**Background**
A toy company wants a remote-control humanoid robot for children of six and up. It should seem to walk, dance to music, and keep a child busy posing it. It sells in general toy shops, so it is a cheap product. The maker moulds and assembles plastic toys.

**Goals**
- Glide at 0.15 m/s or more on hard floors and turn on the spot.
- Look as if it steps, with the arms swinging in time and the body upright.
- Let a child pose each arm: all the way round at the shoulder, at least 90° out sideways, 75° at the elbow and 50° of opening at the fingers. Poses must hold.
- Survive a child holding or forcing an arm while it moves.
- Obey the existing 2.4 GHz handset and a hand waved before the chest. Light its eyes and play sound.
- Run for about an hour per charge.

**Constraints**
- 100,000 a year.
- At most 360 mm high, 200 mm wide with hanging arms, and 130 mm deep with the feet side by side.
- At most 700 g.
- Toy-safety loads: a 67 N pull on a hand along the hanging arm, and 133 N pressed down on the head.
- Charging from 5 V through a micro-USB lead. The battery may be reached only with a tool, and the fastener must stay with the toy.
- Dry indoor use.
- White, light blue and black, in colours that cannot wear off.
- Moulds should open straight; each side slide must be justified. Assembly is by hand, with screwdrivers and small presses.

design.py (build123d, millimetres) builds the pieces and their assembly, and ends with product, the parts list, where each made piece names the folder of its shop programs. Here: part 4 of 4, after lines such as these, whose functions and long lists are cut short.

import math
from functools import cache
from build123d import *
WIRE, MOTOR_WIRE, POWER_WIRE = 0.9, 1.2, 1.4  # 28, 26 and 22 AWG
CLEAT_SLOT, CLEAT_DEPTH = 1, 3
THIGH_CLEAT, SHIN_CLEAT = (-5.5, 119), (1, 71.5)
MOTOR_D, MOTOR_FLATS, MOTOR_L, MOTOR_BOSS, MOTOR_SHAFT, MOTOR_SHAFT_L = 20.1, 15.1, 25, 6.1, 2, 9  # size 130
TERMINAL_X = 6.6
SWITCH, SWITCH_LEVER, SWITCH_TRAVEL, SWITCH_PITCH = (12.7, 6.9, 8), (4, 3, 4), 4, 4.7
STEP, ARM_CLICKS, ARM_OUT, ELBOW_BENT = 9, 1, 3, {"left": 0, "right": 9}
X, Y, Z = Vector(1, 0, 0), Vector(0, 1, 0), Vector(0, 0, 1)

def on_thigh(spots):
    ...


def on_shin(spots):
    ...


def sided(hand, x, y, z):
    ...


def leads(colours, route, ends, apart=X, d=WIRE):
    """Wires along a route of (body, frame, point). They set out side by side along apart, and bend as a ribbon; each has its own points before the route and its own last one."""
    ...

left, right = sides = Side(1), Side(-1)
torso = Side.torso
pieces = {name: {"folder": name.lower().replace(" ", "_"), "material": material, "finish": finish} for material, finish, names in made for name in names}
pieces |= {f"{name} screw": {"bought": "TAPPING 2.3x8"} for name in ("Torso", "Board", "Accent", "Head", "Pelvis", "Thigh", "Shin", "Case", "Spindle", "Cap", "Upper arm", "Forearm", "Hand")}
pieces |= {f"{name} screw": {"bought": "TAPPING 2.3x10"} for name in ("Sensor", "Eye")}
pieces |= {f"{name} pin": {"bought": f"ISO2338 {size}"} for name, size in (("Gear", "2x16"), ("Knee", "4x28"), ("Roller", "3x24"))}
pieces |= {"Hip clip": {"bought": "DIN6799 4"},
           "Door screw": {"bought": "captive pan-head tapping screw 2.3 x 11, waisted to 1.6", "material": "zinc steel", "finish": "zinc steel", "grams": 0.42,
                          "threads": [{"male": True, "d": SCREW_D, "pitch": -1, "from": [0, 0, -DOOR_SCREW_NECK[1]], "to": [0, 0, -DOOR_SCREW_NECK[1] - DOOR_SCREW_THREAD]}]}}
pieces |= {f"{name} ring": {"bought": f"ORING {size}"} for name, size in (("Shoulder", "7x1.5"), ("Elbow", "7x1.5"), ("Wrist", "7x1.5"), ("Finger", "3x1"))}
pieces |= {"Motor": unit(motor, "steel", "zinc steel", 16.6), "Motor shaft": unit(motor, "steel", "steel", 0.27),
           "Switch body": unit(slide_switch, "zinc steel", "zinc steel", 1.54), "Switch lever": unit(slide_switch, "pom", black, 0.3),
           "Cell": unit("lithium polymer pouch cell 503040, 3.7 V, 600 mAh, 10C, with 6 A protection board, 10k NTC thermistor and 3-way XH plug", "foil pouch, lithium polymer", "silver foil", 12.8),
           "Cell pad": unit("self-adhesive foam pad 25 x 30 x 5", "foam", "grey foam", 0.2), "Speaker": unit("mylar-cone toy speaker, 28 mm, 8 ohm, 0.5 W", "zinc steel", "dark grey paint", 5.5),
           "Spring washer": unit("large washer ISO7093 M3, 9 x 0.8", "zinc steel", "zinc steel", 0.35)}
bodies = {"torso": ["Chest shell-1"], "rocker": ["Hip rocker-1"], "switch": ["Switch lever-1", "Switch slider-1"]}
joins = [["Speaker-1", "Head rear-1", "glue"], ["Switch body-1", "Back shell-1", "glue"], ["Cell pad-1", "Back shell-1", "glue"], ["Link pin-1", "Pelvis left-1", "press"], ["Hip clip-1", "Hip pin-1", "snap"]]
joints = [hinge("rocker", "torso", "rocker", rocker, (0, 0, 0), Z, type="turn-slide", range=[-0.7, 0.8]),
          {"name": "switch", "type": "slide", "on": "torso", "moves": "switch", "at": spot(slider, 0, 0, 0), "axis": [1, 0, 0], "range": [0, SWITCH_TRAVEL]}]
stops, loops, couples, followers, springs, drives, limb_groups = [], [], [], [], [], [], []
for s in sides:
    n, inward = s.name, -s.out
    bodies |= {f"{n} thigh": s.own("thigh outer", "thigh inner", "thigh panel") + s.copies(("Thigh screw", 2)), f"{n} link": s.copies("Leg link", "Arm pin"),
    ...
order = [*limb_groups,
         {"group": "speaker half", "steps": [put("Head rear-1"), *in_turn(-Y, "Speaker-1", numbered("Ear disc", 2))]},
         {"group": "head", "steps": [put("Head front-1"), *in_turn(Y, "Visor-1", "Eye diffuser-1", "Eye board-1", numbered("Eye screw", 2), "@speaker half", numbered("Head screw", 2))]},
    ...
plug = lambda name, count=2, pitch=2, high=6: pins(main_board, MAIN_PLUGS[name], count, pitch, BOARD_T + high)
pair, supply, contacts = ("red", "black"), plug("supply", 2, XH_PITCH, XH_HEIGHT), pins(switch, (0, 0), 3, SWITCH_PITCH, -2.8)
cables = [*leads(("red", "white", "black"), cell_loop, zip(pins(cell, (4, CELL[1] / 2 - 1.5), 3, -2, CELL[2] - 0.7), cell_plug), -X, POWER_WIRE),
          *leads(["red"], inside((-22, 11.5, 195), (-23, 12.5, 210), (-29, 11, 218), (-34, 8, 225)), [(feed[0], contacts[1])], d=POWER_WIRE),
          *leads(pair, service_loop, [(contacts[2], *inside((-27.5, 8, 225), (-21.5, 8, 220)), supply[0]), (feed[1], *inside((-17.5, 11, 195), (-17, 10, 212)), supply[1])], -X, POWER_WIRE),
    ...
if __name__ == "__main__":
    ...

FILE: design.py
    for s in sides:
        # Each cleat grips the lead, so that the solder tags feel nothing of the stride; between the two it passes near the knee's axis, and its bow gives the 2 mm that the stride takes
        shin, thigh, sunk = f"{s.name} shin", f"{s.name} thigh", CLEAT_DEPTH - MOTOR_WIRE
        low, high = on_shin([SHIN_CLEAT])[0] + X * sunk, on_thigh([THIGH_CLEAT])[0] + X * sunk
        legs = [(shin, s.shin, [low + Y * 2.5, low, low - Y * 2.5, (37.9, -4.8, 73.6), (37.4, -5.4, 78.5), (37, -3.6, 86), (36.8, -2, 93)]),
                (thigh, s.thigh, [(36.6, -3, 99), (36.4, -7.5, 104), (36.2, -9.5, 109), (36.1, -6.6, 113.6), high - Z * 2.5, high, high + Z * 2.5, (35.6, -4.6, 135), (34.8, -3.6, 147), (34.4, -3.6, 155.5), (32.8, -4.8, 161), (29.6, -4.8, 164.3)]),
                ("torso", torso, [(27.1, -4.4, 169.6), (26.8, -4.2, 174.5), (23.4, -1.4, 181), (18, 3, 187), (15, 4, 194), (13, 2, 200), (11.3, -4, 202.3)])]
        near, far = [(shin, s.motor, (side * TERMINAL_X, 0, -MOTOR_L - 2.8)) for side in (-1, 1)]
        firsts = [(near,), (far, (shin, s.shin, sided(s.hand, 37.5, 14, 72)))]
        cables += leads(pair, [(body, frame, sided(s.hand, *at)) for body, frame, points in legs for at in points], [(*first, last) for first, last in zip(firsts, plug(f"{s.name} motor"))], s.out, MOTOR_WIRE)

    both = lambda joint, angle: {f"{s.name} {joint}": angle for s in sides}

    product = {
        "name": "JT395 remote-control humanoid toy robot", "yearly": 100000, "pieces": pieces, "bodies": bodies, "joins": joins, "joints": joints, "stops": stops, "loops": loops,
        "couples": couples, "followers": followers, "springs": springs, "drives": drives, "cables": cables, "order": order,
        "rolls": {"along": [0, -1, 0], "wheels": [[f"{s.name} {joint}", *s.copies(piece)] for s in sides for joint, piece in (("wheel", "Tyre"), ("roller", "Toe roller"))]},
        "show": [{"move": {"switch": SWITCH_TRAVEL}, "seconds": 0.3}, {"light": True, "seconds": 0.3},
                 *[{"move": {"roll": 40 * (k + 1), "left hip": -2 * STEP * (1 - k % 2)}, "seconds": 0.6} for k in range(4)],
                 {"move": {**both("shoulder", 90), **both("elbow", 45), **both("wrist", 60), **both("fingers", 25)}, "seconds": 1.2},
                 {"move": {"roll": 60, "left hip": -2 * STEP, **both("shoulder", 30), **both("side lift", 55), **both("wrist", -40)}, "seconds": 1.2},
                 {"move": {"roll": 0, "left hip": 0, **{name: 0 for joint in ("shoulder", "side lift", "elbow", "wrist", "fingers") for name in both(joint, 0)}}, "seconds": 1.2}],
        "spec": {"volts": 3.7, "run_hours": 1,
                 "size": [180, None, 320],
                 "grams": 550,
                 "loads": [{"on": "Left palm-1", "newtons": 67, "way": [0, 0, -1]}, {"on": "Head front-1", "newtons": 133, "way": [0, 0, -1]}]}}  # the toy standard's pull and compression
